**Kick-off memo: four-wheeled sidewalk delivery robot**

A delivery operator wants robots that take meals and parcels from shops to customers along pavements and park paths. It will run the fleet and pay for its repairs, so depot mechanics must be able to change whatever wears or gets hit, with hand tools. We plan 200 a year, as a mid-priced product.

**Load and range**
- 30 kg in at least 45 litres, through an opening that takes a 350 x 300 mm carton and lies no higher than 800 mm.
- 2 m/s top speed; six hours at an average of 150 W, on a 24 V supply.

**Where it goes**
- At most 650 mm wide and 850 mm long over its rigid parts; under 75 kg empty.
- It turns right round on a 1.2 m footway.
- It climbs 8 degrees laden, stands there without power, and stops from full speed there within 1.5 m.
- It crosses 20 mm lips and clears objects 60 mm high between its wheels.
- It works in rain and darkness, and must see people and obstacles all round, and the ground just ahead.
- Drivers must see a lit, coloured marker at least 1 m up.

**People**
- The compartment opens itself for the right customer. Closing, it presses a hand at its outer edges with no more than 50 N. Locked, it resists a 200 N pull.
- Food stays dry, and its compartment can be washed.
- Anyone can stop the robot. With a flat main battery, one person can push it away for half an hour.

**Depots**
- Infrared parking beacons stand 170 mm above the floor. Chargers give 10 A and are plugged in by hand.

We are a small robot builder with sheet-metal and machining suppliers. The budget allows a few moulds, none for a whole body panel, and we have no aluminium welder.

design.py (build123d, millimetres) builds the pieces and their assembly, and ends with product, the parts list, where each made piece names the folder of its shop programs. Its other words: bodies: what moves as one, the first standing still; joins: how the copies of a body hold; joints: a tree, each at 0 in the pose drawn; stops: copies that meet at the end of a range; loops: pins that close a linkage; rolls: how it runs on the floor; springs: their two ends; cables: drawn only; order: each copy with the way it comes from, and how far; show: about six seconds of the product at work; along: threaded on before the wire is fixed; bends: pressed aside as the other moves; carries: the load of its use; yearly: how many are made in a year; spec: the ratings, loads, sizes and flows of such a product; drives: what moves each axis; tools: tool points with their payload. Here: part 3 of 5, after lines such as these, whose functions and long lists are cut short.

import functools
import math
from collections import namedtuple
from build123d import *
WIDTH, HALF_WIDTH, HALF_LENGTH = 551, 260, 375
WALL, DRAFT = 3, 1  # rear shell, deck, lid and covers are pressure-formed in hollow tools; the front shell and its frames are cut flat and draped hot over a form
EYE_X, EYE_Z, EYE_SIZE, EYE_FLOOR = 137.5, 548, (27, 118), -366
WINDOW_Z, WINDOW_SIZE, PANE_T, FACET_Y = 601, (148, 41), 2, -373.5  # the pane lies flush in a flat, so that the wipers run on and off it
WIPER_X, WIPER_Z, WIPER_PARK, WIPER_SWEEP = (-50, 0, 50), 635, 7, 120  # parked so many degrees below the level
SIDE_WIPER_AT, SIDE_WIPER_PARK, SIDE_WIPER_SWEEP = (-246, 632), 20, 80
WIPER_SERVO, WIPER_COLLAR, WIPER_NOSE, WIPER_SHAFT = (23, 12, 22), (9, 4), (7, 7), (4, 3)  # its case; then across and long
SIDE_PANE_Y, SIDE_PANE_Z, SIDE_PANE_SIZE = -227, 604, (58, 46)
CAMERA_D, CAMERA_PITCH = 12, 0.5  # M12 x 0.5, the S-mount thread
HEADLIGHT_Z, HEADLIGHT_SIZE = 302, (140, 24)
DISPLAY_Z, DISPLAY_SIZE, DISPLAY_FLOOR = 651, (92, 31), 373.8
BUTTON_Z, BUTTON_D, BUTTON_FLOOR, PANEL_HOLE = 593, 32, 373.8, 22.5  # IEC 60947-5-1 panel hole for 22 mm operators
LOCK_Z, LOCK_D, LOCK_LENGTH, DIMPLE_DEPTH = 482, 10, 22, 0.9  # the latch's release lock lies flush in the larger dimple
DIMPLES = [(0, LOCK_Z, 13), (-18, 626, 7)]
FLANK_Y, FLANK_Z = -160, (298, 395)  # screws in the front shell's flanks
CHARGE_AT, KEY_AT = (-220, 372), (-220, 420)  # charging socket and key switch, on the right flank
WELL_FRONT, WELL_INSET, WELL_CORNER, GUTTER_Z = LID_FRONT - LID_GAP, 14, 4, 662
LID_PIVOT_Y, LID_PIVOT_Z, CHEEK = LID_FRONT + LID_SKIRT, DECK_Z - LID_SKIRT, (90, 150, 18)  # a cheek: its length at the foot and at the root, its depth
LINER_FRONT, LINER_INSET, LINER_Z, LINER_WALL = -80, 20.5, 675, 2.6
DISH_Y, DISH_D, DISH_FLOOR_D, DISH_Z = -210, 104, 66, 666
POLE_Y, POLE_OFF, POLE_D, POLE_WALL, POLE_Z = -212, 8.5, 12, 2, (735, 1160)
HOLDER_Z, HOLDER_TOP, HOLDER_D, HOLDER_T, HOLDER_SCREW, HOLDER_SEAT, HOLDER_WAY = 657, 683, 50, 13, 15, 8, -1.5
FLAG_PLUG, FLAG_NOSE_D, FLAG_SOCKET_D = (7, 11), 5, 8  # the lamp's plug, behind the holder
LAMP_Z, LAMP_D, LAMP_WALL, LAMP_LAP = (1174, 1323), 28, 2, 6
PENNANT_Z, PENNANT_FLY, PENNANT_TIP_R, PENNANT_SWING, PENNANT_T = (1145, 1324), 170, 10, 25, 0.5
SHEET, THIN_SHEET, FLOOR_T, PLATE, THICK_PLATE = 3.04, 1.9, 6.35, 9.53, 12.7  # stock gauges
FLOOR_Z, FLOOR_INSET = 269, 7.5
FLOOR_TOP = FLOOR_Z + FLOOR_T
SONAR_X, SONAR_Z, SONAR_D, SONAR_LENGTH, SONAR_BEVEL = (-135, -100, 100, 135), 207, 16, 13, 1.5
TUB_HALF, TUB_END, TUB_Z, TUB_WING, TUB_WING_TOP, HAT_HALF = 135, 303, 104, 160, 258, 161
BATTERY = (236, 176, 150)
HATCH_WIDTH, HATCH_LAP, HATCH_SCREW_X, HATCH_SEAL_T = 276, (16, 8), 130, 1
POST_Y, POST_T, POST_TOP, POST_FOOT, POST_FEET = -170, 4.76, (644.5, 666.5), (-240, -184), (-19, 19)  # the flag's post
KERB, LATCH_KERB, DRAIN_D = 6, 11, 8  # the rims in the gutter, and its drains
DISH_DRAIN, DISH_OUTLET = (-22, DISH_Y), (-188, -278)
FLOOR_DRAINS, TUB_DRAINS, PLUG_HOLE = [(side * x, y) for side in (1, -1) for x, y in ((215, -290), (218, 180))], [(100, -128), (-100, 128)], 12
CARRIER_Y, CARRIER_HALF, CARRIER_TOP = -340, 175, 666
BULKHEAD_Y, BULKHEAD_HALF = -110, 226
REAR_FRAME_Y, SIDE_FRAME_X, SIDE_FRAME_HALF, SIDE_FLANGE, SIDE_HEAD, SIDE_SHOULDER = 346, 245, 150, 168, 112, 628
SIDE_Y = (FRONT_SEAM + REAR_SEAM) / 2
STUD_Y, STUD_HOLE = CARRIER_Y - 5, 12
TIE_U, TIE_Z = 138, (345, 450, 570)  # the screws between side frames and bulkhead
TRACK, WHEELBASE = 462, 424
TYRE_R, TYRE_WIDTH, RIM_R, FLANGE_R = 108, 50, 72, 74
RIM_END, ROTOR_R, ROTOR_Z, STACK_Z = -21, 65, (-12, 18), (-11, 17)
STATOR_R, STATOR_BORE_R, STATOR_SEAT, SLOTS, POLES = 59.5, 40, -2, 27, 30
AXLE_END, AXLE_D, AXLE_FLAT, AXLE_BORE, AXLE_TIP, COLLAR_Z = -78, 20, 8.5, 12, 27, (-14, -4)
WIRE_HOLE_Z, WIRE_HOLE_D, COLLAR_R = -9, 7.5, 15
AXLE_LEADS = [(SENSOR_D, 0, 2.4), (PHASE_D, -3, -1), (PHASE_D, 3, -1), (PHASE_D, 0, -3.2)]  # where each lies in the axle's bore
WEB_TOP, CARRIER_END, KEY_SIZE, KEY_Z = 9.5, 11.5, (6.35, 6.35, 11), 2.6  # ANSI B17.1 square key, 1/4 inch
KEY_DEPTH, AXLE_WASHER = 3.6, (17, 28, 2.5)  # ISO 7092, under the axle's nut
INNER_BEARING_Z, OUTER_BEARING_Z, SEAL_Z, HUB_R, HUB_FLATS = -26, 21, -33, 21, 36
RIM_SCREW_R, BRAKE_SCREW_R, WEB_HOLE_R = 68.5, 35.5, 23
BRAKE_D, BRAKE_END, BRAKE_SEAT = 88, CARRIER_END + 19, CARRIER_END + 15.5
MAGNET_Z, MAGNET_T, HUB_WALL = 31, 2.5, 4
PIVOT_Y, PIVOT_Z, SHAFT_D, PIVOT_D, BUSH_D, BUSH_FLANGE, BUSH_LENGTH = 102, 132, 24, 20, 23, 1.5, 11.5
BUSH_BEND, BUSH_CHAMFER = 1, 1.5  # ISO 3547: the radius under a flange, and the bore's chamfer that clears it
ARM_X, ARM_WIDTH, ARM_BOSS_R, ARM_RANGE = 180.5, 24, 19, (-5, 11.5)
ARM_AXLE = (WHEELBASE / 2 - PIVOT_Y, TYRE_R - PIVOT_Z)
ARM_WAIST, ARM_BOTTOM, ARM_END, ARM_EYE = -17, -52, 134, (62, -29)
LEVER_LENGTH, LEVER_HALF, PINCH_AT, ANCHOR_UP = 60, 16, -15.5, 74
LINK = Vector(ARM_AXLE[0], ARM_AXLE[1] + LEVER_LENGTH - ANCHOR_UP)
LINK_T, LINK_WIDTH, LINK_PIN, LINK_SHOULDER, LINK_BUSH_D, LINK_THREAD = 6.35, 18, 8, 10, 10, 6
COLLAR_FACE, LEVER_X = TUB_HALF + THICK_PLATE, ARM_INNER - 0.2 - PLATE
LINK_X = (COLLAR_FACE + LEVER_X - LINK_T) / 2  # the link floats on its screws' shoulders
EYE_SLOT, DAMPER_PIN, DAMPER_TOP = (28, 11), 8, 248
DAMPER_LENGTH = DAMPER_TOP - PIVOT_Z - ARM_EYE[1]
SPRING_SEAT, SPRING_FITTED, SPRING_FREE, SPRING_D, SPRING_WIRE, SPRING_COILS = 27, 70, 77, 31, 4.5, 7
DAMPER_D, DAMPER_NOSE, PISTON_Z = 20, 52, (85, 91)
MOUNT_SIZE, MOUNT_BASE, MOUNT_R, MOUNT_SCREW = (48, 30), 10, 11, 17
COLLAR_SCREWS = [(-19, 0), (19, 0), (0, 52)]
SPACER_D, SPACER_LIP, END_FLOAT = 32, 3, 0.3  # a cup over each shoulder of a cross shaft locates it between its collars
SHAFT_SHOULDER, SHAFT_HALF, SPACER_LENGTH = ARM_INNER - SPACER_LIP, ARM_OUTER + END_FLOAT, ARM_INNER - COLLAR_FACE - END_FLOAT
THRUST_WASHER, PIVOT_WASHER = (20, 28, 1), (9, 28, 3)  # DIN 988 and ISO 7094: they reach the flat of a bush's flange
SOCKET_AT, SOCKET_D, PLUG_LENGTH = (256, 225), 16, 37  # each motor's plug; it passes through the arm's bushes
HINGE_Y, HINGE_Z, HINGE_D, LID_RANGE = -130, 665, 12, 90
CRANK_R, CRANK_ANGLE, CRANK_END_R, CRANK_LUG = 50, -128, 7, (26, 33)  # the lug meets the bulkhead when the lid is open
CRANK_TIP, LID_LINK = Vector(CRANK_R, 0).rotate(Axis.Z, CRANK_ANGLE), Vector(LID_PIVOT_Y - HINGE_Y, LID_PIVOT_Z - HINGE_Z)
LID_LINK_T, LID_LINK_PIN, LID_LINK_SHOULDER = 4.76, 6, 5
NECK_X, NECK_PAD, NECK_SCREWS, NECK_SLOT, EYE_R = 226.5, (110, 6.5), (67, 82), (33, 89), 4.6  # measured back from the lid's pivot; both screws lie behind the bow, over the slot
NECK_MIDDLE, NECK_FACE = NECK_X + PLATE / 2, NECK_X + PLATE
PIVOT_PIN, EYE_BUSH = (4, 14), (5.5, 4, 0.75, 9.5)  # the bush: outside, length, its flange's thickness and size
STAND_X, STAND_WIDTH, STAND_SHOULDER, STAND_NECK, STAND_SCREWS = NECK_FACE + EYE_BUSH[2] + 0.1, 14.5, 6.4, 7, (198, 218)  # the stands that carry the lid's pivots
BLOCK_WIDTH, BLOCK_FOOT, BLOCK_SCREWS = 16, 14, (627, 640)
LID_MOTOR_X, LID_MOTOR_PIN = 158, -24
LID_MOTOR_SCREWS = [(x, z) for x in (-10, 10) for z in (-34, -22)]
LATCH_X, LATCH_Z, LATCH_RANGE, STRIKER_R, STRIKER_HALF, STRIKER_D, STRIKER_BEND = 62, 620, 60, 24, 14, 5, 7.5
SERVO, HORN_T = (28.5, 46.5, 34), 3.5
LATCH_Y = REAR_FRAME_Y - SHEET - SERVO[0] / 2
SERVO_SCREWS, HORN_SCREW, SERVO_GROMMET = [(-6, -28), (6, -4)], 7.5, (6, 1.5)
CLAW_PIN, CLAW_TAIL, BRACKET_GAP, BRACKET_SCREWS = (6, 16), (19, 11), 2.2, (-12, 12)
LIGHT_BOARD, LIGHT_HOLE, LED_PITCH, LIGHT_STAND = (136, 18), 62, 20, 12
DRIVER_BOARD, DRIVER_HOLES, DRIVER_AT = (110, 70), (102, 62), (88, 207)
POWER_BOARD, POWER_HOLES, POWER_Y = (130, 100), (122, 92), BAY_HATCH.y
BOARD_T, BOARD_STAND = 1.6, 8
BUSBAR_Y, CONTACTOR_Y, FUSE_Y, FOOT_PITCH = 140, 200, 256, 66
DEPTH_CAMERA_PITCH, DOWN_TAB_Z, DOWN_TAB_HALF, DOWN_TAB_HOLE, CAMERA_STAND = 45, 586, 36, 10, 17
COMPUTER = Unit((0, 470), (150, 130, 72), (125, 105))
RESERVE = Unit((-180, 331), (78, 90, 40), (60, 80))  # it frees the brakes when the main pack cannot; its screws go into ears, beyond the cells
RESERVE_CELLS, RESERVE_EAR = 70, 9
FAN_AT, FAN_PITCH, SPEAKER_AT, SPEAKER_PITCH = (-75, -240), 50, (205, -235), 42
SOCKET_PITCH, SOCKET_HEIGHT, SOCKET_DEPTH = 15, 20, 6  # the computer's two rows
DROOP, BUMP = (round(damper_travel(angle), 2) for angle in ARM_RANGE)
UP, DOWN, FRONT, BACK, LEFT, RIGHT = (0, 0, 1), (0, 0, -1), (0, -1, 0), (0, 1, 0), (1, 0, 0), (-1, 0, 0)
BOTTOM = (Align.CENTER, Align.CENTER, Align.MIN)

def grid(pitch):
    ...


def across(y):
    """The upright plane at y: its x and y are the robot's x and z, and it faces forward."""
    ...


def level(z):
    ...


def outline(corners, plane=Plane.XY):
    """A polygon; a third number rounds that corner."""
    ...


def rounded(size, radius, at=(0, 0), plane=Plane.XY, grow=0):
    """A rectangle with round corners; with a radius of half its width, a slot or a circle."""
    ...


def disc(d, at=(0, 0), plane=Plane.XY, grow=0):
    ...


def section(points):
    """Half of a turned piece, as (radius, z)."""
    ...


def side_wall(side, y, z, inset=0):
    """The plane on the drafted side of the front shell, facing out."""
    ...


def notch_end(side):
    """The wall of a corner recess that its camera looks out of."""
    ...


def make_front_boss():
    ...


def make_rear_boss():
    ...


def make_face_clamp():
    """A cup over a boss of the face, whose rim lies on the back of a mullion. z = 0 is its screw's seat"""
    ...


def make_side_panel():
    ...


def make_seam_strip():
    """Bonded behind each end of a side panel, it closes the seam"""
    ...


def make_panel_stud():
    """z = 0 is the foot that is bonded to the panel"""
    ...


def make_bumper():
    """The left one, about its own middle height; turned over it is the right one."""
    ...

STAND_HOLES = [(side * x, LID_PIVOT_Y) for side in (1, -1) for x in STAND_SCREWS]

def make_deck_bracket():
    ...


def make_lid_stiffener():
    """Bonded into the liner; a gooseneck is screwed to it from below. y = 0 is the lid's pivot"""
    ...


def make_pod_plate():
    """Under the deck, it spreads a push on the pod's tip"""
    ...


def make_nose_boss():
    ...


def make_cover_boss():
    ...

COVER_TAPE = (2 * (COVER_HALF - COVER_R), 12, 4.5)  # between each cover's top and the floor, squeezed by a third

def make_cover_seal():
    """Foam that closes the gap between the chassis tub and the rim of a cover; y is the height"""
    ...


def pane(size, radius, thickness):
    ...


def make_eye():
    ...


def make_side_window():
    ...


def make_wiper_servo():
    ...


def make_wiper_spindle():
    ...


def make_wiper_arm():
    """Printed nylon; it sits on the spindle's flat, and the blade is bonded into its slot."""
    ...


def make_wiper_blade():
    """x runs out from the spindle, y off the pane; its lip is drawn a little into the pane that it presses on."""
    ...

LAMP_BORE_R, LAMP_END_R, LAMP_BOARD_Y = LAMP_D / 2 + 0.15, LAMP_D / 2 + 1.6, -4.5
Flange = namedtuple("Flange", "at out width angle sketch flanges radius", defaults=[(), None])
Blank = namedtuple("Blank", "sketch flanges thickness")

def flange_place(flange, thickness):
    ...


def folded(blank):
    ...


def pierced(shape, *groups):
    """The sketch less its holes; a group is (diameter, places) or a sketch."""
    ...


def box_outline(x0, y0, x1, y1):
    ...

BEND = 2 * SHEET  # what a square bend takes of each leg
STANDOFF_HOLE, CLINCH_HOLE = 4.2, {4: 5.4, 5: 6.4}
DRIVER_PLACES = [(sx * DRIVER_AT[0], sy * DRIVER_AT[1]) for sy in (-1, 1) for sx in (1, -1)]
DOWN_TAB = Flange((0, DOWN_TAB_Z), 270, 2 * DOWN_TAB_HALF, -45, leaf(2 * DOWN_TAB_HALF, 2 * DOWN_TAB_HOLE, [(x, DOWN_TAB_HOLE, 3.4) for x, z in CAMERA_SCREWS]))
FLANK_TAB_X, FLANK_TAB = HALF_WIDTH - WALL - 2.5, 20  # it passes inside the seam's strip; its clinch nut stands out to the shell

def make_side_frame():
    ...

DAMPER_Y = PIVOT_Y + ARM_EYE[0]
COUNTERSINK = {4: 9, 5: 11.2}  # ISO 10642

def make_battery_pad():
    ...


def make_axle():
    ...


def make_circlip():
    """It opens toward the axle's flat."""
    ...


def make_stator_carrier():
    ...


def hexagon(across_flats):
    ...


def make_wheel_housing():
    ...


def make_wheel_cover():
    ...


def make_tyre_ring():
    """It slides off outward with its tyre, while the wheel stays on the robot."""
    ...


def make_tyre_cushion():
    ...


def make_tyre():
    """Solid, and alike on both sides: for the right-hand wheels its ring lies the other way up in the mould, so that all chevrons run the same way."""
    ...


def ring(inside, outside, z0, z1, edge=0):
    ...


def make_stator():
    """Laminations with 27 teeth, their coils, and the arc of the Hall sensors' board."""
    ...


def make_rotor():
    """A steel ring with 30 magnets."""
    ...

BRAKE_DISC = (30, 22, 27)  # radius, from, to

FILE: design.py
def make_brake_field():
    """Its coil's housing stands inside the stator."""
    with BuildPart() as field:
        add([ring(48, 2 * STATOR_BORE_R - 1, CARRIER_END, BRAKE_END, 0.5), ring(48, BRAKE_D, STACK_Z[1] + 0.5, BRAKE_END, 0.8)])
        add(ring(0, 2 * BRAKE_DISC[0] + 1, BRAKE_DISC[1] - 0.15, BRAKE_DISC[2] + 0.15), mode=Mode.SUBTRACT)
        with Locations((0, 0, BRAKE_END)):
            with PolarLocations(BRAKE_SCREW_R, 3):
                CounterBoreHole(1.7, 3.1, BRAKE_END - BRAKE_SEAT)
    return field.part


def make_brake_disc():
    with BuildPart() as plate:
        add(ring(0, 2 * BRAKE_DISC[0], *BRAKE_DISC[1:]))
        extrude(hexagon(HUB_FLATS + 0.1), amount=40, mode=Mode.SUBTRACT)
    return plate.part


def make_read_head():
    with BuildPart() as head:
        revolve(section([(1.8, AXLE_TIP - 8), (2.96, AXLE_TIP - 8), (2.96, AXLE_TIP), (5.5, AXLE_TIP), (5.5, AXLE_TIP + BOARD_T), (0, AXLE_TIP + BOARD_T),
                         (0, AXLE_TIP), (1.8, AXLE_TIP)]), Axis.Z)
        with Locations((0, 0, AXLE_TIP + BOARD_T)):
            Box(5, 4.4, 1.2, align=BOTTOM)
    return head.part


def make_shaft_seal():
    """ISO 6194, 25 x 37 x 7."""
    with BuildPart() as seal:
        revolve(section([(18.55, 0), (18.55, 7), (16.8, 7), (16.8, 1.8), (14, 1.8), (14, 5.5), (12.3, 4.5), (12.9, 3), (12.9, 0)]), Axis.Z)
    return seal.part


def make_axle_plug():
    """Seals the motor's four leads into the axle's bore."""
    with BuildPart() as plug:
        add(ring(0, AXLE_BORE + 0.6, AXLE_END, AXLE_END + 10, 0.5))
        for d, x, y in AXLE_LEADS:
            extrude(disc(d + 0.1, (x, y), level(AXLE_END)), amount=10, mode=Mode.SUBTRACT)
    return plug.part


def make_key():
    with BuildPart() as key:
        extrude(rounded((KEY_SIZE[0] - 0.02, KEY_SIZE[2] - 0.1), KEY_SIZE[0] / 2 - 0.01, (0, KEY_Z), Plane.YZ.offset(AXLE_D / 2 - KEY_DEPTH)), amount=KEY_SIZE[1])
    return key.part


def arm_profile():
    """x runs from the pivot to the axle, y is up."""
    x, top = ARM_AXLE[0], ARM_AXLE[1] + ARM_BOSS_R
    knee, belly = Vector(ARM_EYE[0] - 22, ARM_WAIST), Vector(ARM_EYE[0] - 8, ARM_EYE[1] - 13)

    def tangent(point, way):
        return point.normalized().rotate(Axis.Z, way * math.degrees(math.acos(ARM_BOSS_R / point.length))) * ARM_BOSS_R
    with BuildSketch() as shape:
        add(outline([(0, 0), tuple(tangent(belly, -1))[:2], (belly.X, belly.Y, 30), (x - 20, ARM_BOTTOM, 30), (ARM_END, ARM_BOTTOM, 8), (ARM_END, top, 8), (x - 10, top, 8), (x - 22, ARM_WAIST, 10),
                     (knee.X, knee.Y, 12), tuple(tangent(knee, 1))[:2]]))
        Circle(ARM_BOSS_R)
    return shape.sketch


def make_swing_arm():
    with BuildPart() as arm:
        extrude(arm_profile(), amount=ARM_WIDTH / 2, both=True)
        with Locations((0, 0), ARM_AXLE):
            Hole(BUSH_D / 2)
        chamfer([e for e in arm.edges(Select.LAST) if e.geom_type == GeomType.CIRCLE], BUSH_CHAMFER)
        with Locations(ARM_EYE):
            Hole(DAMPER_PIN / 2)
        extrude(rounded(EYE_SLOT, EYE_SLOT[1] / 2, (ARM_EYE[0], 0), across(0)), amount=60, mode=Mode.SUBTRACT)
    return arm.part


LEVER_SLIT = 1.5


def lever_profile():
    """x runs up from the axle, whose flat it sits on; a screw draws the slit shut."""
    heel, eye = PINCH_AT - 5.5, LEVER_LENGTH + 8
    with BuildSketch() as shape:
        add(outline([(heel, -LEVER_HALF, 2), (8, -LEVER_HALF, 30), (eye, -7, 6.5), (eye, 7, 6.5), (8, LEVER_HALF, 30), (heel, LEVER_HALF, 2)]))
        add(disc(AXLE_D + 0.04) & box_outline(-AXLE_D, -AXLE_D, AXLE_FLAT + 0.03, AXLE_D), mode=Mode.SUBTRACT)
        add(box_outline(heel - 1, -LEVER_SLIT / 2, 0, LEVER_SLIT / 2), mode=Mode.SUBTRACT)
    return shape.sketch


def make_torque_lever():
    with BuildPart() as lever:
        extrude(lever_profile(), amount=PLATE, dir=UP)
        with Locations((LEVER_LENGTH, 0)):
            Hole(LINK_THREAD / 2)
        for d, way in ((5, 1), (5.5, -1)):
            extrude(disc(d, (PINCH_AT, PLATE / 2), Plane.XZ), amount=way * LEVER_HALF, mode=Mode.SUBTRACT)
    return lever.part


LINK_EYES = [(side * LINK.length / 2, 0) for side in (-1, 1)]


def link_profile():
    return rounded((LINK.length + LINK_WIDTH, LINK_WIDTH), LINK_WIDTH / 2)


def make_torque_link():
    with BuildPart() as link:
        extrude(link_profile(), amount=LINK_T / 2, both=True)
        with Locations(LINK_EYES):
            Hole(LINK_BUSH_D / 2)
    return link.part


SHOULDER_SCREWS = {6: (5, 9.5, 10, 4.5), 8: (6, 11, 13, 5.5)}  # ISO 7379: thread and its length, head across and high


def shoulder_screw(d, length):
    """z = 0 is the end of its shoulder."""
    (thread_d, thread_length, wide, high), r = SHOULDER_SCREWS[d], d / 2 - 0.02
    top = length + high
    return screw([(thread_d / 2, 0), (r, 0), (r, length), (wide / 2, length), (wide / 2, top - 0.5), (wide / 2 - 0.5, top)], thread_d, thread_length, d / 2, top)


def mount_profile():
    half, top = MOUNT_SIZE[0] / 2, FLOOR_Z - DAMPER_TOP
    with BuildSketch() as shape:
        add(outline([(-half, top), (-half, top - MOUNT_BASE, 2), (-MOUNT_R, top - MOUNT_BASE, 7), (-MOUNT_R, 0), (MOUNT_R, 0), (MOUNT_R, top - MOUNT_BASE, 7), (half, top - MOUNT_BASE, 2), (half, top)]))
        Circle(MOUNT_R)
    return shape.sketch


def make_damper_mount():
    """A clevis about its pin."""
    top = FLOOR_Z - DAMPER_TOP
    with BuildPart() as mount:
        extrude(mount_profile(), amount=MOUNT_SIZE[1] / 2, both=True)
        with Locations((0, top - MOUNT_BASE - 20)):
            Box(60, 40, EYE_SLOT[1], mode=Mode.SUBTRACT)
        Hole(DAMPER_PIN / 2)
        for side in (1, -1):
            extrude(disc(5, (side * MOUNT_SCREW, 0), across(top)), amount=MOUNT_BASE, mode=Mode.SUBTRACT)
    return mount.part


COLLAR_HALF, COLLAR_FOOT = 27, -20


def collar_profile():
    """About the cross shaft, y is up; its ear holds the torque link."""
    top = ANCHOR_UP + 10
    return outline([(-COLLAR_HALF, COLLAR_FOOT, 8), (COLLAR_HALF, COLLAR_FOOT, 8), (COLLAR_HALF, 10, 20), (8, top, 8), (-8, top, 8), (-COLLAR_HALF, 10, 20)])


def make_pivot_collar():
    with BuildPart() as collar:
        extrude(collar_profile(), amount=THICK_PLATE, dir=UP)
        Hole(SHAFT_D / 2)
        with Locations(COLLAR_SCREWS):
            Hole(2.5)
        with Locations((0, ANCHOR_UP)):
            Hole(LINK_THREAD / 2)
        extrude(disc(5, (0, THICK_PLATE / 2), Plane.XZ), amount=-COLLAR_FOOT, mode=Mode.SUBTRACT)
    return collar.part


SHAFT_R, JOURNAL_R, SHAFT_CHAMFER, SHAFT_TAP = SHAFT_D / 2 - 0.035, PIVOT_D / 2 - 0.03, 0.8, (18, 23)  # as ground; chromed, the journals are ISO 286 f7, for their ISO 3547 bushes


def make_cross_shaft():
    """Its spacers and its ends set the arms' end float."""
    with BuildPart() as shaft:
        add([ring(0, 2 * SHAFT_R, -SHAFT_SHOULDER, SHAFT_SHOULDER, 0.5), ring(0, 2 * JOURNAL_R, -SHAFT_HALF, SHAFT_HALF, SHAFT_CHAMFER)])
        for way in (1, -1):
            extrude(disc(8, plane=level(way * SHAFT_HALF)), amount=-way * SHAFT_TAP[1], mode=Mode.SUBTRACT)
    return shaft.part


SPACER_BORE = [(SHAFT_D / 2 + 0.6, SPACER_LENGTH), (SHAFT_D / 2 + 0.1, SPACER_LENGTH - 0.5), (SHAFT_D / 2 + 0.1, SPACER_LIP), (PIVOT_D / 2 + 0.4, SPACER_LIP), (PIVOT_D / 2 + 0.1, SPACER_LIP - 0.3), (PIVOT_D / 2 + 0.1, 0)]
SPACER_OUTSIDE = [(SPACER_D / 2 - 0.5, SPACER_LENGTH), (SPACER_D / 2, SPACER_LENGTH - 0.5), (SPACER_D / 2, 0.5), (SPACER_D / 2 - 0.5, 0)]


def make_shaft_spacer():
    """z = 0 is the face that the arm's bush runs on; the open end bears on the collar."""
    return turned(SPACER_BORE + SPACER_OUTSIDE[::-1])


def flanged_bush(bore, outside, length, flange, flange_d, bend=0):
    """ISO 3547; z = 0 is the underside of its flange, which on a wrapped bush is bent over a radius."""
    mouth, root = ((bend + 0.9 * flange,), (bend,)) if bend else ((), ())
    return turned([(bore / 2 + 0.02, flange, *mouth), (flange_d / 2, flange), (flange_d / 2, 0), (outside / 2 + 0.02, 0, *root), (outside / 2 + 0.02, flange - length), (bore / 2 + 0.02, flange - length)])


def damper_eye():
    with BuildPart() as eye:
        Cylinder(7.5, EYE_SLOT[1] - 1, rotation=(90, 0, 0))
        Cylinder(DAMPER_PIN / 2 + 0.03, EYE_SLOT[1], rotation=(90, 0, 0), mode=Mode.SUBTRACT)
    return eye.part


def make_damper_rod():
    """z runs up from the lower eye."""
    with BuildPart() as rod:
        revolve(section([(0, 5), (4.6, 5), (4.6, SPRING_SEAT - 6), (SPRING_D / 2, SPRING_SEAT - 3), (SPRING_D / 2, SPRING_SEAT), (4, SPRING_SEAT), (4, PISTON_Z[0]), (7.45, PISTON_Z[0]),
                         (7.45, PISTON_Z[1]), (0, PISTON_Z[1])]), Axis.Z)
        add(damper_eye())
    return rod.part


NUT_Z = SPRING_SEAT + SPRING_FITTED


def make_damper_body():
    gland, head = PISTON_Z[0] + DROOP, NUT_Z + 18
    with BuildPart() as body:
        revolve(section([(4.04, DAMPER_NOSE), (DAMPER_D / 2, DAMPER_NOSE), (DAMPER_D / 2, head), (8.5, head + 1), (8.5, DAMPER_LENGTH - 20), (4.6, DAMPER_LENGTH - 16), (4.6, DAMPER_LENGTH - 5), (0, DAMPER_LENGTH - 5),
                         (0, head - 4), (7.5, head - 4), (7.5, gland), (4.04, gland)]), Axis.Z)
        add(Pos(0, 0, DAMPER_LENGTH) * damper_eye())
    return body.part


CLIP_GROOVE, CLIP_T, CLIP_PLAY = 6, 0.7, 0.3  # DIN 6799


def clevis_pin(grip):
    """z = 0 is the underside of its head."""
    r, groove = DAMPER_PIN / 2 - 0.02, -grip - CLIP_PLAY
    return turned([(0, 2), (5.5, 2), (6, 1.5), (6, 0), (r, 0), (r, groove), (CLIP_GROOVE / 2, groove), (CLIP_GROOVE / 2, groove - CLIP_T - 0.05), (r, groove - CLIP_T - 0.05),
                   (r, groove - 2.2), (r - 0.7, groove - 2.9), (0, groove - 2.9)])


def make_pin_clip():
    """It opens toward +x."""
    with BuildPart() as clip:
        add(ring(CLIP_GROOVE, 12, 0, CLIP_T))
        extrude(box_outline(0, -2.65, 8, 2.65), amount=CLIP_T, mode=Mode.SUBTRACT)
    return clip.part


def make_bump_stop():
    return ring(8, 18, SPRING_SEAT, DAMPER_NOSE - BUMP, 1.5)


def make_spring():
    return ring(SPRING_D - 2 * SPRING_WIRE, SPRING_D, 0, SPRING_FITTED)


RING_D, RING_HEIGHT, RING_CHAMFER = SPRING_D + 1, 9, 0.5


def make_preload_ring():
    return ring(DAMPER_D, RING_D, 0, RING_HEIGHT, RING_CHAMFER)


# ================================================================ lid hinge and latch
CRANK_HUB_R, PIN_D, TIP = 11, 4, tuple(CRANK_TIP)[:2]
TIP_THREAD, EYE_BORE = SHOULDER_SCREWS[LID_LINK_PIN][0], PIVOT_PIN[0] - 0.02
PAD_TOP = LINER_Z - LID_PIVOT_Z
PAD_UNDER = PAD_TOP - NECK_PAD[1]


def neck_profile():
    """About the lid's pivot; x runs back, y is up. Its bow runs through a slot in the gutter, to the link."""
    inner, outer = CRANK_R - CRANK_END_R, CRANK_R + CRANK_END_R
    with BuildSketch() as shape:
        Circle(outer)
        Circle(inner, mode=Mode.SUBTRACT)
        add(outline([(0, 0), tuple(CRANK_TIP * 2)[:2], (80, -80), (80, PAD_TOP), (10, PAD_TOP)]), mode=Mode.INTERSECT)
        add([disc(2 * CRANK_END_R, TIP), disc(2 * EYE_R)])
        add(outline([(-3, -3), (7, PAD_UNDER, 5), (NECK_PAD[0], PAD_UNDER, 2), (NECK_PAD[0], PAD_TOP, 1), (10, PAD_TOP, 2), (3, 3)]))
        for r in (inner, outer):
            fillet(shape.vertices().sort_by_distance((math.sqrt(r ** 2 - PAD_UNDER ** 2), PAD_UNDER, 0))[0], 2)
    return shape.sketch


def make_gooseneck():
    with BuildPart() as neck:
        extrude(neck_profile(), amount=PLATE / 2, both=True)
        Hole(EYE_BORE / 2)
        with Locations(TIP):
            Hole(TIP_THREAD / 2)
        for u in NECK_SCREWS:
            extrude(disc(4.5, (u, 0), across(PAD_TOP)), amount=NECK_PAD[1], mode=Mode.SUBTRACT)
    return neck.part


def crank_profile():
    """About the motor's shaft; x runs back, y is up."""
    face, (near, far) = GUTTER_Z - WALL - SHEET - HINGE_Z, CRANK_LUG
    side = CRANK_TIP.normalized().rotate(Axis.Z, 90)
    hub, end = side * (CRANK_HUB_R - 2), side * CRANK_END_R
    with BuildSketch() as shape:
        add(outline([tuple(hub)[:2], (face, -near, 3), (face, -far, 1), *[tuple(p)[:2] for p in (CRANK_TIP + end, CRANK_TIP - end, -hub)]]))
        add([disc(2 * CRANK_HUB_R), disc(2 * CRANK_END_R, TIP)])
    return shape.sketch


def make_lid_crank():
    with BuildPart() as crank:
        extrude(crank_profile(), amount=PLATE / 2, both=True)
        Hole(HINGE_D / 2)
        with Locations(TIP):
            Hole(TIP_THREAD / 2)
        extrude(disc(PIN_D, plane=Plane.YZ), amount=CRANK_HUB_R + 3, both=True, mode=Mode.SUBTRACT)
    return crank.part


LID_LINK_EYES, LID_LINK_BORE = [(side * LID_LINK.length / 2, 0) for side in (-1, 1)], LID_LINK_PIN + 0.1


def lid_link_profile():
    return rounded((LID_LINK.length + 2 * CRANK_END_R, 2 * CRANK_END_R), CRANK_END_R)


def make_lid_link():
    """Acetal: it is its own bearing."""
    with BuildPart() as link:
        extrude(lid_link_profile(), amount=LID_LINK_T / 2, both=True)
        with Locations(LID_LINK_EYES):
            Hole(LID_LINK_BORE / 2)
    return link.part


def stand_blank(drilled=True):
    """It lies on the gutter's floor, over the bulkhead's head. x = 0 is the upright's inner face, y = 0 the lid's pivot; the foot runs inward."""
    half, neck, eye = STAND_WIDTH / 2, STAND_NECK / 2, LID_PIVOT_Z - GUTTER_Z - BEND
    end = STAND_SCREWS[0] - STAND_X - 8
    foot = pierced(outline([(end, -half, 4), (-SHEET, -half), (-SHEET, half), (end, half, 4)]), (4.5, [(x - STAND_X, 0) for x in STAND_SCREWS]))
    with BuildSketch() as post:
        add([box_outline(-half, 0, half, STAND_SHOULDER), box_outline(-neck, 0, neck, eye), disc(2 * EYE_R, (0, eye))])
        fillet(post.vertices().filter_by(lambda v: abs(abs(v.X) - neck) < 0.01), 1)
        if drilled:
            add(disc(EYE_BUSH[0], (0, eye)), mode=Mode.SUBTRACT)
    return Blank(foot, [Flange((-SHEET, 0), 0, STAND_WIDTH, 90, post.sketch)], SHEET)


def make_lid_stand():
    return folded(stand_blank())


HINGE_HALF, HINGE_SHAFT_D, HINGE_BORE = NECK_FACE + 3, HINGE_D - 0.05, HINGE_D + 0.1
HINGE_PINS = (-NECK_MIDDLE, LID_MOTOR_X + LID_MOTOR_PIN, NECK_MIDDLE)


def make_hinge_shaft():
    with BuildPart() as shaft:
        extrude(disc(HINGE_SHAFT_D, plane=Plane.YZ), amount=HINGE_HALF, both=True)
        chamfer(shaft.edges().filter_by(GeomType.CIRCLE), SHAFT_CHAMFER)
        for x in HINGE_PINS:
            extrude(disc(PIN_D, (x, 0), Plane.XZ), amount=HINGE_D, both=True, mode=Mode.SUBTRACT)
    return shaft.part


def block_profile():
    back, low = BULKHEAD_Y - HINGE_Y, BLOCK_SCREWS[0] - HINGE_Z - 8
    return outline([(back, low, 1), (back, 14, 1), (-14, 14, 13), (-14, -14, 13), (back - BLOCK_FOOT, -14, 5), (back - BLOCK_FOOT, low, 2)])


def make_hinge_block():
    with BuildPart() as block:
        extrude(block_profile(), amount=BLOCK_WIDTH / 2, both=True)
        Hole(HINGE_BORE / 2)
        for z in BLOCK_SCREWS:
            extrude(disc(5.5, (z - HINGE_Z, 0), Plane.YZ), amount=30, mode=Mode.SUBTRACT)
    return block.part


def make_lid_motor():
    """A worm gear servo, about its hollow output."""
    back = BULKHEAD_Y - HINGE_Y
    with BuildPart() as motor:
        extrude(rounded((2 * back, 58), 3, (0, -10), Plane.YZ), amount=18, both=True)
        add(ring(0, 31, -100, -39, 1.5))
        extrude(disc(20.1, plane=Plane.YZ), amount=18, both=True, mode=Mode.SUBTRACT)
        for at in LID_MOTOR_SCREWS:
            extrude(disc(4, at, across(back)), amount=8, mode=Mode.SUBTRACT)
    return motor.part


def make_lid_motor_hub():
    with BuildPart() as hub:
        extrude(disc(20, plane=Plane.YZ.offset(-30)), amount=48)
        extrude(disc(HINGE_D, plane=Plane.YZ), amount=31, both=True, mode=Mode.SUBTRACT)
        extrude(disc(PIN_D, (LID_MOTOR_PIN, 0), Plane.XZ), amount=11, both=True, mode=Mode.SUBTRACT)
    return hub.part


def make_latch_servo():
    """About its output's axis."""
    with BuildPart() as servo:
        extrude(rounded(SERVO[:2], 3, (0, 11.25 - SERVO[1] / 2), Plane.YZ), amount=SERVO[2] / 2, both=True)
        extrude(disc(8.1, plane=Plane.YZ.offset(SERVO[2] / 2)), amount=-6, mode=Mode.SUBTRACT)
        for at in SERVO_SCREWS:
            extrude(disc(3, at, across(SERVO[0] / 2)), amount=6, mode=Mode.SUBTRACT)
    return servo.part


def make_latch_horn():
    with BuildPart() as horn:
        add([ring(0, 20.5, -HORN_T, 0), ring(0, 8, -HORN_T - 6, -HORN_T)])
        with Locations((-HORN_SCREW, 0), (HORN_SCREW, 0)):
            Hole(1.5, HORN_T)
    return horn.part


def make_latch_claw():
    """x runs back, y is up; its throat opens forward, and the release cord pulls its tail down."""
    low, high, (x, y) = STRIKER_R - 5, STRIKER_R + STRIKER_D / 2 + 1, CLAW_TAIL
    tail = [(12, y - 8, 2), (x + 5, y - 4, 3.5), (x + 3, y + 5, 3.5), (12, y + 4, 2)]
    with BuildPart() as claw:
        extrude(outline([(-12, -12, 11), (12, -12, 11), *tail, (12, high + 7, 9), (-10, high + 7, 3), (-10, high + 2, 1), (-3, high), (3.5, high, 3), (3.5, low, 3), (-6, low, 3), (-12, 6, 10)]), amount=SHEET, dir=(0, 0, 1))
        Hole(CLAW_PIN[0] / 2 + 0.1, SHEET)
        with Locations((-HORN_SCREW, 0), (HORN_SCREW, 0), CLAW_TAIL):
            Hole(1.7, SHEET)
    return claw.part


BRACKET_BACK, BRACKET_TAP, BRACKET_BORE = SERVO[0] / 2, (9, 12), CLAW_PIN[0] - 0.02


def bracket_profile():
    return outline([(BRACKET_BACK, -18), (BRACKET_BACK, 18), (-9, 18, 9), (-9, -18, 9)])


def make_latch_bracket():
    """Its pin carries the claw, so that a pull on the lid goes into the frame and not into the servo."""
    with BuildPart() as bracket:
        extrude(bracket_profile(), amount=THICK_PLATE / 2, both=True)
        Hole(BRACKET_BORE / 2)
        for v in BRACKET_SCREWS:
            extrude(disc(4, (v, 0), Plane.YZ.offset(BRACKET_BACK)), amount=-BRACKET_TAP[1], mode=Mode.SUBTRACT)
    return bracket.part


def make_release_lock():
    """Its key frees the core, which is drawn out with the cord."""
    r = DIMPLES[0][2] / 2 - 0.1
    return turned([(0, -LOCK_LENGTH), (LOCK_D / 2, -LOCK_LENGTH), (LOCK_D / 2, -DIMPLE_DEPTH), (r, -DIMPLE_DEPTH), (r, 0), (r - 1, 0.5), (0, 0.5)])


STRIKER_LEG, STRIKER_THREAD = LINER_Z + LINER_WALL + 6 - LATCH_Z - STRIKER_R, 14


def make_striker():
    with BuildPart() as striker:
        with BuildLine(Plane.XZ) as path:
            FilletPolyline((-STRIKER_HALF, STRIKER_LEG), (-STRIKER_HALF, 0), (STRIKER_HALF, 0), (STRIKER_HALF, STRIKER_LEG), radius=STRIKER_BEND)
        sweep(disc(STRIKER_D, (-STRIKER_HALF, 0), level(STRIKER_LEG)), path.line)
    return striker.part


# ================================================================ boards and bought electrics
def board(size, holes):
    with BuildPart() as plate:
        extrude(pierced(rounded(size, 3), (3.2, holes)), amount=BOARD_T)
    return plate.part


def make_light_board():
    return board(LIGHT_BOARD, [(-LIGHT_HOLE, 0), (LIGHT_HOLE, 0)])


def make_driver_board():
    return board(DRIVER_BOARD, grid(DRIVER_HOLES))


def make_power_board():
    return board(POWER_BOARD, grid(POWER_HOLES))


PAD_SIZE, PAD_AT, THERMAL_PAD_T = (70, 26), (0, 7), 5.5  # squeezed by a tenth


def make_thermal_pad():
    return pane(PAD_SIZE, 2, THERMAL_PAD_T)


def case(size, radius, holes=(), d=4, depth=8):
    """A bought unit's case, standing on z = 0, with its tapped holes."""
    with BuildPart() as unit:
        extrude(rounded(size[:2], radius), amount=size[2])
        if holes:
            with Locations(list(holes)):
                Cylinder(d / 2, depth, align=BOTTOM, mode=Mode.SUBTRACT)
    return unit.part


def make_reserve_battery():
    with BuildPart() as pack:
        add(case((*RESERVE.size[:2], RESERVE_EAR), 5, grid(RESERVE.pitch)))
        add(case((RESERVE.size[0], RESERVE_CELLS, RESERVE.size[2]), 5))
    return pack.part


def make_battery():
    with BuildPart() as battery:
        add(case(BATTERY, 6))
        chamfer(battery.edges().group_by(Axis.Z)[0], 2.5)
        with Locations((0, 0, BATTERY[2])):
            Box(130, 80, 72, mode=Mode.SUBTRACT)
            Box(130, 18, 10, align=(Align.CENTER, Align.CENTER, Align.MAX))  # the handle, over its middle
            with Locations((0, BATTERY[1] / 2)):
                Box(40, 24, 60, mode=Mode.SUBTRACT)  # the socket's bay
    return battery.part


def make_computer():
    with BuildPart() as computer:
        add(case(COMPUTER.size, 5, grid(COMPUTER.pitch)))
        with Locations((0, 0, COMPUTER.size[2])):
            with GridLocations(10, 0, 13, 1):
                Box(6, COMPUTER.size[1], 44, mode=Mode.SUBTRACT)  # cooling fins
        with Locations((0, 0, SOCKET_HEIGHT)):
            with GridLocations(SOCKET_PITCH, COMPUTER.size[1], 9, 2):
                Box(11, 2 * SOCKET_DEPTH, 9, mode=Mode.SUBTRACT)  # sockets
    return computer.part


def depth_camera(size):
    with BuildPart() as camera:
        add(case(size, size[1] / 2, [(side * DEPTH_CAMERA_PITCH / 2, 0) for side in (1, -1)], 3, 5))
        with Locations([(u * size[0], 0, size[2]) for u in (-0.36, -0.1, 0.12, 0.36)]):
            Hole(5, 1)
    return camera.part


def footed(size, pitch, tall):
    """A bought unit on a foot plate 3 thick, with two screw holes."""
    with BuildPart() as unit:
        extrude(pierced(rounded((pitch + 12, min(size[1], 22)), 5), (4.5, [(-pitch / 2, 0), (pitch / 2, 0)])), amount=3)
        extrude(rounded(size, min(size) / 2 if size[0] == size[1] else 3), amount=tall)
    return unit.part


def make_contactor():
    with BuildPart() as contactor:
        add(footed((40, 40), FOOT_PITCH, 50))
        with Locations((-9, 0, 50), (9, 0, 50)):
            Cylinder(4, 8, align=BOTTOM)
    return contactor.part


def make_fan():
    with BuildPart() as fan:
        extrude(pierced(rounded((60, 60), 4), (4.5, grid((FAN_PITCH,) * 2)), (56, [(0, 0)])), amount=15)
        Cylinder(12, 15, align=BOTTOM)
        with Locations((0, 0, 7.5)):
            with PolarLocations(20, 7):
                Box(18, 12, 1.2, rotation=(35, 0, 0))
    return fan.part


def make_speaker():
    with BuildPart() as speaker:
        extrude(pierced(rounded((52, 52), 5), (4.5, grid((SPEAKER_PITCH,) * 2))), amount=3)
        revolve(section([(0, 3), (23, 3), (15, 14), (15, 24), (0, 24)]), Axis.Z)
        Cone(21, 6, 9, align=BOTTOM, mode=Mode.SUBTRACT)
    return speaker.part


def turned(points):
    with BuildPart() as unit:
        revolve(section(points), Axis.Z)
    return unit.part


def make_stop_button():
    return turned([(0, -45), (10, -45), (10, -16), (11, -16), (11, 0), (15, 0), (15, 5), (11, 7), (11, 13), (20, 14), (20, 23, 4), (0, 24)])


def make_lid_button():
    return turned([(0, -30), (10, -30), (10, -15), (11, -15), (11, 0), (BUTTON_D / 2, 0), (BUTTON_D / 2, 1.7), (13, 2.7), (11, 2.7), (11, 1.7), (0, 2.2)])


FLANK_DEPTH, FLANK_PLUG = 22, 16
FLANK_BARREL = [(0, 6 - FLANK_DEPTH), (5, 6 - FLANK_DEPTH), (5, -FLANK_DEPTH), (10, -FLANK_DEPTH), (10, -14), (11, -14), (11, 0)]  # its back takes a plug


def make_charge_socket():
    return turned([*FLANK_BARREL, (15, 0), (15, 2), (13.5, 2), (13.5, 6, 1.5), (0, 6)])


def make_main_switch():
    with BuildPart() as switch:
        add(turned([*FLANK_BARREL, (14.5, 0), (14.5, 3), (12, 6), (0, 6)]))
        with Locations((0, 0, 6)):
            Box(2, 8, 10, mode=Mode.SUBTRACT)
    return switch.part


DISPLAY_DEPTH = 7


def make_display():
    with BuildPart() as display:
        extrude(rounded(DISPLAY_SIZE, 4, grow=-0.3), amount=HALF_LENGTH - DISPLAY_FLOOR)
        extrude(rounded(DISPLAY_SIZE, 7, grow=-5), amount=-DISPLAY_DEPTH)
    return display.part


# ================================================================ standard parts
CAP_HEAD, BUTTON_HEAD = {2: (3.8, 2), 3: (5.5, 3), 4: (7, 4), 5: (8.5, 5)}, {3: (5.7, 1.65), 4: (7.6, 2.2), 5: (9.5, 2.75), 8: (14, 4.4)}


def screw(head, d, length, key, top):
    with BuildPart() as body:
        revolve(section([(0, -length), (d * 0.38, -length), (d / 2, d * 0.12 - length), *head, (0, top)]), Axis.Z)
        with BuildSketch(level(top)):
            RegularPolygon(key / 2, 6, major_radius=False)
        extrude(amount=-d * 0.35, mode=Mode.SUBTRACT)
    return body.part


def cap_screw(d, length):
    wide, high = CAP_HEAD[d]
    return screw([(d / 2, 0), (wide / 2, 0), (wide / 2, 0.9 * high), (0.45 * wide, high)], d, length, {2: 1.5, 3: 2.5, 4: 3, 5: 4}[d], high)


def button_screw(d, length):
    wide, high = BUTTON_HEAD[d]
    return screw([(d / 2, 0), (wide / 2, 0), (wide / 2, 0.15 * high), (0.42 * wide, 0.6 * high), (0.24 * wide, high)], d, length, {3: 2, 4: 2.5, 5: 3, 8: 5}[d], high)


def sunk_screw(d, length):
    return screw([(d / 2, (d - COUNTERSINK[d]) / 2), (COUNTERSINK[d] / 2, 0)], d, length, {4: 2.5, 5: 3}[d], 0)


def tapping_screw(d, length):
    return turned([(0, -length), (0.1 * d, -length), (d / 2, 0.8 * d - length), (d / 2, 0), (0.95 * d, 0), (0.95 * d, 0.45 * d), (0.63 * d, 0.83 * d), (0, 0.83 * d)])


def nut(d, across_flats, high):
    with BuildPart() as body:
        with BuildSketch():
            RegularPolygon(across_flats / 2, 6, major_radius=False)
            Circle(d / 2, mode=Mode.SUBTRACT)
        extrude(amount=high)
    return body.part


def plain_washer(size):
    return ring(*size[:2], 0, size[2])


def clinch_nut(d):
    shank, wide = CLINCH_HOLE[d], {4: 7.9, 5: 8.7}[d]
    return turned([(d / 2, -0.9), (shank / 2, -0.9), (shank / 2, 0), (wide / 2, 0), (wide / 2, 2), (d / 2, 2)])


def make_camera_spacer():
    with BuildPart() as spacer:
        extrude(hexagon(5.5), amount=CAMERA_STAND)
        add(ring(0, 3, CAMERA_STAND, CAMERA_STAND + 4))
        add(ring(0, 3, 0, 6), mode=Mode.SUBTRACT)
    return spacer.part


def make_ball_stud():
    """z = 0 is its boss's tip; the ball snaps through a grommet."""
    neck, through = STUD_HOLE / 2 - 2.45, CARRIER_Y - STUD_Y + SHEET + 2
    with BuildPart() as stud:
        add(turned([(0, -9), (0.5, -9), (1.75, -6.5), (1.75, 0), (neck, 0), (neck, through), (neck + 1, through + 1.8, 2), (1.5, through + 6, 1), (0, through + 6)]))
        extrude(hexagon(9), amount=2)
    return stud.part


def make_flank_plug():
    """z = 0 is the back of the switch or socket."""
    return turned([(0, 5.5), (4.4, 5.5), (5.01, 4.7), (5.01, 0), (7, 0), (7, 4 - FLANK_PLUG), (5, -FLANK_PLUG), (0, -FLANK_PLUG)])


def make_wheel_socket():
    r = SOCKET_D / 2
    return turned([(0, -16), (r, -16), (r, 0), (r + 2.5, 0), (r + 2.5, 3), (6, 3), (6, -9), (0, -9)])

def make_wheel_plug():
    r = SOCKET_D / 2
    return turned([(0, -8.5), (5.4, -8.5), (6.02, -7.5), (6.02, 3), (r, 3), (r, PLUG_LENGTH - 7), (6, PLUG_LENGTH), (0, PLUG_LENGTH)])


def grommet(hole, sheet):
    r = hole / 2
    return turned([(r - 2.5, -3), (r - 0.5, -3), (r + 0.8, -1), (r + 0.8, 0), (r, 0), (r, sheet), (r + 3, sheet), (r + 3, sheet + 2), (r - 2.5, sheet + 2)])


def make_drain_hose():
    """z = 0 is the gutter's floor."""
    r, end = DRAIN_D / 2 + 0.1, FLOOR_Z - GUTTER_Z - 7
    return turned([(2.8, end), (r - 0.6, end), (r, end + 2), (r, 0), (5.5, 0), (5.5, 0.4), (2.8, 1)])


def make_dish_hose():
    """From the stop button's dish, across the bay and out through the floor beside the chassis."""
    r, end = DRAIN_D / 2 + 0.1, FLOOR_Z - 7
    with BuildPart() as hose:
        with BuildLine() as path:
            FilletPolyline((*DISH_DRAIN, DISH_Z), (*DISH_DRAIN, 635), (*DISH_OUTLET, 520), (*DISH_OUTLET, end), radius=30)
        sweep(disc(2 * r, DISH_DRAIN, level(DISH_Z)) - disc(5.6, DISH_DRAIN, level(DISH_Z)), path.line)
        extrude(disc(11, DISH_DRAIN, level(DISH_Z)) - disc(5.6, DISH_DRAIN, level(DISH_Z)), amount=0.4)
    return hose.part


def make_drain_plug():
    """A cup with a duckbill under it; z = 0 is the sheet's underside."""
    r = PLUG_HOLE / 2 + 0.15
    return turned([(0, -8), (1, -8), (4.5, -2), (8.5, -2), (8.5, 0), (r, 0), (r, SHEET - 0.6), (r - 0.6, SHEET), (4, SHEET), (3, -1.5), (0, -7)])


def make_flag_plug():
    """z = 0 is the holder's back; its nose goes through the shell, and its lead leaves sideways."""
    r, nose = FLAG_PLUG[0] / 2, FLAG_NOSE_D / 2 + 0.02
    return turned([(0, FLAG_PLUG[1]), (r, FLAG_PLUG[1]), (r, 0.5 - WALL), (nose, 0.5 - WALL), (nose, -WALL - 6.4), (nose - 0.6, -WALL - 7), (0, -WALL - 7)])


FLAG_SOCKET_LENGTH = 16


def make_flag_socket():
    """z = 0 is the post's outer face: it ends flush, so the shell slides over it."""
    r, bore = FLAG_SOCKET_D / 2, FLAG_NOSE_D / 2
    with BuildPart() as socket:
        add(turned([(0, -7.5), (bore, -7.5), (bore, 0), (r, 0), (r, -FLAG_SOCKET_LENGTH), (0, -FLAG_SOCKET_LENGTH)]))
        extrude(level(-POST_T) * (hexagon(10) - disc(FLAG_SOCKET_D)), amount=-3)
    return socket.part


# ================================================================ where the pieces stand
SIDES = (1, -1)
CORNERS = {"front left": (1, -1), "front right": (-1, -1), "rear left": (1, 1), "rear right": (-1, 1)}
FLIP = Rot(180, 0, 0)


def at(point, normal=UP):
    return Plane(point, z_dir=normal).location


def upright(point, normal):
    """Its z looks that way and its y is up."""
    return Plane(point, x_dir=Vector(UP).cross(Vector(normal)), z_dir=normal).location


def on_wall(y, places, normal):
    return [upright((x, y, z), normal) for x, z in places]


def on_crown(y, places, normal):
    """On a wall at y, with x toward the nearer side."""
    return [Plane((x, y, z), x_dir=(x, 0, 0), z_dir=normal).location for x, z in places]


def on_level(z, places, normal=UP):
    return [at((x, y, z), normal) for x, y in places]


def around(radius, count):
    return [Rot(0, 0, 360 * k / count) * Pos(radius, 0) for k in range(count)]


WHEELS = [Plane((sx * TRACK / 2, sy * WHEELBASE / 2, TYRE_R), x_dir=UP, z_dir=(sx, 0, 0)).location for sx, sy in CORNERS.values()]
ARMS = [upright((sx * ARM_X, sy * PIVOT_Y, PIVOT_Z), (sy, 0, 0)) for sx, sy in CORNERS.values()]
ANCHORS = [(sy * PIVOT_Y, PIVOT_Z + ANCHOR_UP) for sx, sy in CORNERS.values()]
LEVER_TIPS = [(sy * WHEELBASE / 2, TYRE_R + LEVER_LENGTH) for sx, sy in CORNERS.values()]
LINKS = [Plane((sx * (LINK_X + LINK_T / 2), y + sy * LINK.X / 2, z + LINK.Y / 2), x_dir=(0, sy * LINK.X, LINK.Y), z_dir=(sx, 0, 0)).location for (sx, sy), (y, z) in zip(CORNERS.values(), ANCHORS)]
LINK_SCREWS = [place for (sx, sy), anchor, tip in zip(CORNERS.values(), ANCHORS, LEVER_TIPS)
               for place in (at((sx * COLLAR_FACE, *anchor), (sx, 0, 0)), at((sx * LEVER_X, *tip), (-sx, 0, 0)))]
LEAD_TURNS = [Rot(0, 0, 90 - 90 * sx * sy) for sx, sy in CORNERS.values()]  # the thick lead lies on the outside of the first bend
DAMPERS = [Pos(sx * ARM_X, sy * DAMPER_Y, PIVOT_Z + ARM_EYE[1]) * Rot(0, 0, 90) for sx, sy in CORNERS.values()]
MOUNTS = [upright((sx * ARM_X, sy * DAMPER_Y, DAMPER_TOP), LEFT) for sx, sy in CORNERS.values()]
COLLARS = [upright((sx * TUB_HALF, sy * PIVOT_Y, PIVOT_Z), (sx, 0, 0)) for sx, sy in CORNERS.values()]
SHAFT_ENDS = [upright((sx * SHAFT_HALF, sy * PIVOT_Y, PIVOT_Z), (sx, 0, 0)) for sx, sy in CORNERS.values()]
SOCKETS = [upright((sx * TUB_HALF, sy * SOCKET_AT[0], SOCKET_AT[1]), (sx, 0, 0)) for sx, sy in CORNERS.values()]
TUB_FLOOR, BOARD_Z = TUB_Z + SHEET, TUB_Z + BOARD_STAND
DRIVERS = [Pos(x, y, BOARD_Z) * Rot(0, 0, -math.copysign(90, x)) for x, y in DRIVER_PLACES]
POWER_PLACE = Pos(0, POWER_Y, BOARD_Z) * Rot(0, 0, 90)
CHARGE_PLACE, SWITCH_PLACE = (side_wall(-1, *place).location for place in (CHARGE_AT, KEY_AT))
FLANKS = [at((side * FLANK_TAB_X, FLANK_Y, z), (side, 0, 0)) for side in SIDES for z in FLANK_Z]
STAND_NUTS = on_level(GUTTER_Z - WALL - SHEET, STAND_HOLES, DOWN)
TIES = [at((side * SIDE_FRAME_X, SIDE_Y - TIE_U, z), (side, 0, 0)) for side in SIDES for z in TIE_Z]
LOCK = upright((0, HALF_LENGTH, LOCK_Z), BACK)
LOWER_PINS = [upright((sx * (ARM_X + ARM_WIDTH / 2), sy * DAMPER_Y, PIVOT_Z + ARM_EYE[1]), (sx, 0, 0)) for sx, sy in CORNERS.values()]
UPPER_PINS = [upright((sx * (ARM_X + MOUNT_SIZE[1] / 2), sy * DAMPER_Y, DAMPER_TOP), (sx, 0, 0)) for sx, sy in CORNERS.values()]
PIN_CLIPS = ([pin * Pos(0, 0, -ARM_WIDTH - CLIP_PLAY - CLIP_T) * Rot(0, 0, 90) for pin in LOWER_PINS]
             + [pin * Pos(0, 0, -MOUNT_SIZE[1] - CLIP_PLAY - CLIP_T) * Rot(0, 0, 90 - 90 * sx * sy) for pin, (sx, sy) in zip(UPPER_PINS, CORNERS.values())])
HATCH_Z = FLOOR_TOP + HATCH_SEAL_T
HATCH_TOP = HATCH_Z + SHEET
CARRIER_BACK, BULKHEAD_BACK, REAR_FRAME_FRONT = CARRIER_Y + SHEET, BULKHEAD_Y + SHEET, REAR_FRAME_Y - SHEET
DOWN_SEAT = across(CARRIER_BACK).location * flange_place(DOWN_TAB, SHEET) * Pos(0, DOWN_TAB_HOLE, SHEET)
DOWN_CAMERA = DOWN_SEAT * Pos(0, 0, CAMERA_STAND)
LIGHT_Y = CARRIER_BACK - LIGHT_STAND
LIGHTS = [upright((side * EYE_X, LIGHT_Y, EYE_Z), FRONT) * Rot(0, 0, side * 90) for side in SIDES] + [upright((0, LIGHT_Y, HEADLIGHT_Z), FRONT)]
CAMERA_PROUD = (1.5, 1.5, -0.2, -0.2)
CAMERAS = [wall.offset(proud).location for wall, proud in zip([*map(notch_end, SIDES), *[side_wall(side, SIDE_PANE_Y, SIDE_PANE_Z) for side in SIDES]], CAMERA_PROUD)]
Wiper = namedtuple("Wiper", "name seat wall way park sweep pane")  # way: how it turns about its seat's z
WIPERS = [Wiper(f"front wiper {k}", upright((x, FACET_Y + WALL + PANE_T, WIPER_Z), FRONT), WALL + PANE_T, 1, WIPER_PARK, WIPER_SWEEP, "Front window-1") for k, x in enumerate(WIPER_X, 1)]
WIPERS += [Wiper(name, side_wall(side, *SIDE_WIPER_AT, WALL).location * Rot(0, 0, 90 + 90 * side), WALL, -side, SIDE_WIPER_PARK, SIDE_WIPER_SWEEP, f"Side window-{k}")
           for k, (name, side) in enumerate(zip(("left wiper", "right wiper"), SIDES), 1)]
WIPER_ARMS = [w.seat * Rot(0, 0, 180 + w.way * w.park) for w in WIPERS]
PANELS = [upright((side * (HALF_WIDTH - WALL), SIDE_Y, 0), (side, 0, 0)) for side in SIDES]
CAMERA_RINGS = [place * Pos(0, 0, -WALL - proud) * FLIP for place, proud in zip(CAMERAS, CAMERA_PROUD)]
HOLDER = side_wall(-1, POLE_Y, HOLDER_Z).location
POLE_AT = tuple((HOLDER * Pos(0, 0, POLE_OFF)).position)[:2]
LAMP = Pos(*POLE_AT, LAMP_Z[0]) * Rot(0, 0, 90 - PENNANT_SWING)
LAMP_BOARD = LAMP * Plane((0, LAMP_BOARD_Y - BOARD_T, 4 + LIGHT_BOARD[0] / 2), x_dir=UP, z_dir=BACK).location
NECKS, CRANKS = ([upright((side * NECK_MIDDLE, y, z), LEFT) for side in SIDES] for y, z in ((LID_PIVOT_Y, LID_PIVOT_Z), (HINGE_Y, HINGE_Z)))
LID_LINKS = [Plane((side * (NECK_FACE + LID_LINK_SHOULDER / 2), *tuple(Vector(HINGE_Y, HINGE_Z) + CRANK_TIP + LID_LINK / 2)[:2]), x_dir=(0, LID_LINK.X, LID_LINK.Y), z_dir=(side, 0, 0)).location for side in SIDES]
CLAW = upright((LATCH_X - SHEET / 2, LATCH_Y, LATCH_Z), LEFT)
ANTENNA_U, ANTENNA = 150, (40, 36, 9)
CAMERA_SIZES = {"front": (124, 29, 26), "down": (90, 25, 25), "rear": (99, 23, 20)}

if __name__ == "__main__":
    housing, cover, tyre, cushion, tyre_ring, axle, key, carrier = make_wheel_housing(), make_wheel_cover(), make_tyre(), make_tyre_cushion(), make_tyre_ring(), make_axle(), make_key(), make_stator_carrier()
    stator, rotor, field, brake_disc, read_head, seal = make_stator(), make_rotor(), make_brake_field(), make_brake_disc(), make_read_head(), make_shaft_seal()
    big_inner, big_outer, small_inner, small_outer = ring(25, 32, 0, 12), ring(32.2, 47, 0, 12, 0.3), ring(12, 15.8, 0, 6), ring(16, 24, 0, 6, 0.3)
    o_ring, magnet, fine_nut, panel_nut, thin_nut = Solid.make_torus(64, 1), ring(0, 6, 0, MAGNET_T, 0.15), nut(16, 24, 8), nut(22, 27, 5), nut(5, 8, 2.5)
    arm, lever, link, mount, collar, shaft, washer = make_swing_arm(), make_torque_lever(), make_torque_link(), make_damper_mount(), make_pivot_collar(), make_cross_shaft(), plain_washer(PIVOT_WASHER)
    spacer, thrust_washer, axle_washer = make_shaft_spacer(), plain_washer(THRUST_WASHER), plain_washer(AXLE_WASHER)
    bush, link_bush, link_screw, circlip = flanged_bush(PIVOT_D, BUSH_D, BUSH_LENGTH, BUSH_FLANGE, 30, BUSH_BEND), flanged_bush(LINK_PIN, LINK_BUSH_D, 7.5, 1, 15), shoulder_screw(LINK_PIN, LINK_SHOULDER), make_circlip()
    damper, rod, buffer, spring, preload = make_damper_body(), make_damper_rod(), make_bump_stop(), make_spring(), make_preload_ring()
    long_pin, short_pin, clip, cross_pin, set_screw = clevis_pin(ARM_WIDTH), clevis_pin(MOUNT_SIZE[1]), make_pin_clip(), ring(2.4, PIN_D + 0.08, 0, 20, 0.4), ring(0, 5, -6, 0, 0.6)
    m3x6, m3x10, m3x12, m4x8, m4x10, m4x12, m4x20 = (button_screw(*size) for size in ((3, 6), (3, 10), (3, 12), (4, 8), (4, 10), (4, 12), (4, 20)))
    m5x10, m5x12, m5x30, m8x16 = (button_screw(*size) for size in ((5, 10), (5, 12), (5, 30), (8, 16)))
    cap2x5, cap3x25, cap4x16, cap5x16, cap5x20, cap5x30 = (cap_screw(*size) for size in ((2, 5), (3, 25), (4, 16), (5, 16), (5, 20), (5, 30)))
    sunk4x10, sunk5x12, wheel_socket, wheel_plug = sunk_screw(4, 10), sunk_screw(5, 12), make_wheel_socket(), make_wheel_plug()
    tapping, long_tapping, sealing_washer, wide_washer = tapping_screw(3.5, 13), tapping_screw(4.2, 22), ring(4.2, 9, 0, 1), ring(5.3, 15, 0, 1.2)
    hose, drain_plug, axle_plug, sleeve = make_drain_hose(), make_drain_plug(), make_axle_plug(), ring(6.4, WIRE_HOLE_D - 0.05, 0, 7)
    battery_pad, pod_plate, stiffener, cover_tape = make_battery_pad(), make_pod_plate(), make_lid_stiffener(), pane(COVER_TAPE[:2], 1, COVER_TAPE[2])
    servo_grommet = ring(3, SERVO_GROMMET[0], 0.3 - SHEET, 0) + ring(3, 9, 0, SERVO_GROMMET[1])
    clinch4, clinch5, short_post, long_post = clinch_nut(4), clinch_nut(5), ring(3, STANDOFF_HOLE, 0, BOARD_STAND), ring(3, STANDOFF_HOLE, 0, LIGHT_STAND)
    driver, pad, light, camera, sonar = make_driver_board(), make_thermal_pad(), make_light_board(), ring(0, CAMERA_D, -24, 0, 0.5), ring(0, SONAR_D, -SONAR_LENGTH, 0, 0.8)
    side_frame, side_panel, bumper, eye, side_window, cover_seal = make_side_frame(), make_side_panel(), make_bumper(), make_eye(), make_side_window(), make_cover_seal()
    front_boss, rear_boss, nose_boss, cover_boss, panel_stud, seam_strip = make_front_boss(), make_rear_boss(), make_nose_boss(), make_cover_boss(), make_panel_stud(), make_seam_strip()
    face_clamp, deck_bracket, camera_ring = make_face_clamp(), make_deck_bracket(), ring(CAMERA_D, 16, 0, 2)
    wiper_servo, wiper_spindle, wiper_arm, wiper_blade, wiper_nut = make_wiper_servo(), make_wiper_spindle(), make_wiper_arm(), make_wiper_blade(), nut(WIPER_NOSE[0], 10, 2)
    camera_spacer, stud, stud_grommet, flank_plug = make_camera_spacer(), make_ball_stud(), grommet(STUD_HOLE, SHEET), make_flank_plug()
    crank, lid_link, lid_link_screw, stand, pivot_pin = make_lid_crank(), make_lid_link(), shoulder_screw(LID_LINK_PIN, LID_LINK_SHOULDER), make_lid_stand(), ring(0, PIVOT_PIN[0], 0, PIVOT_PIN[1], 0.4)
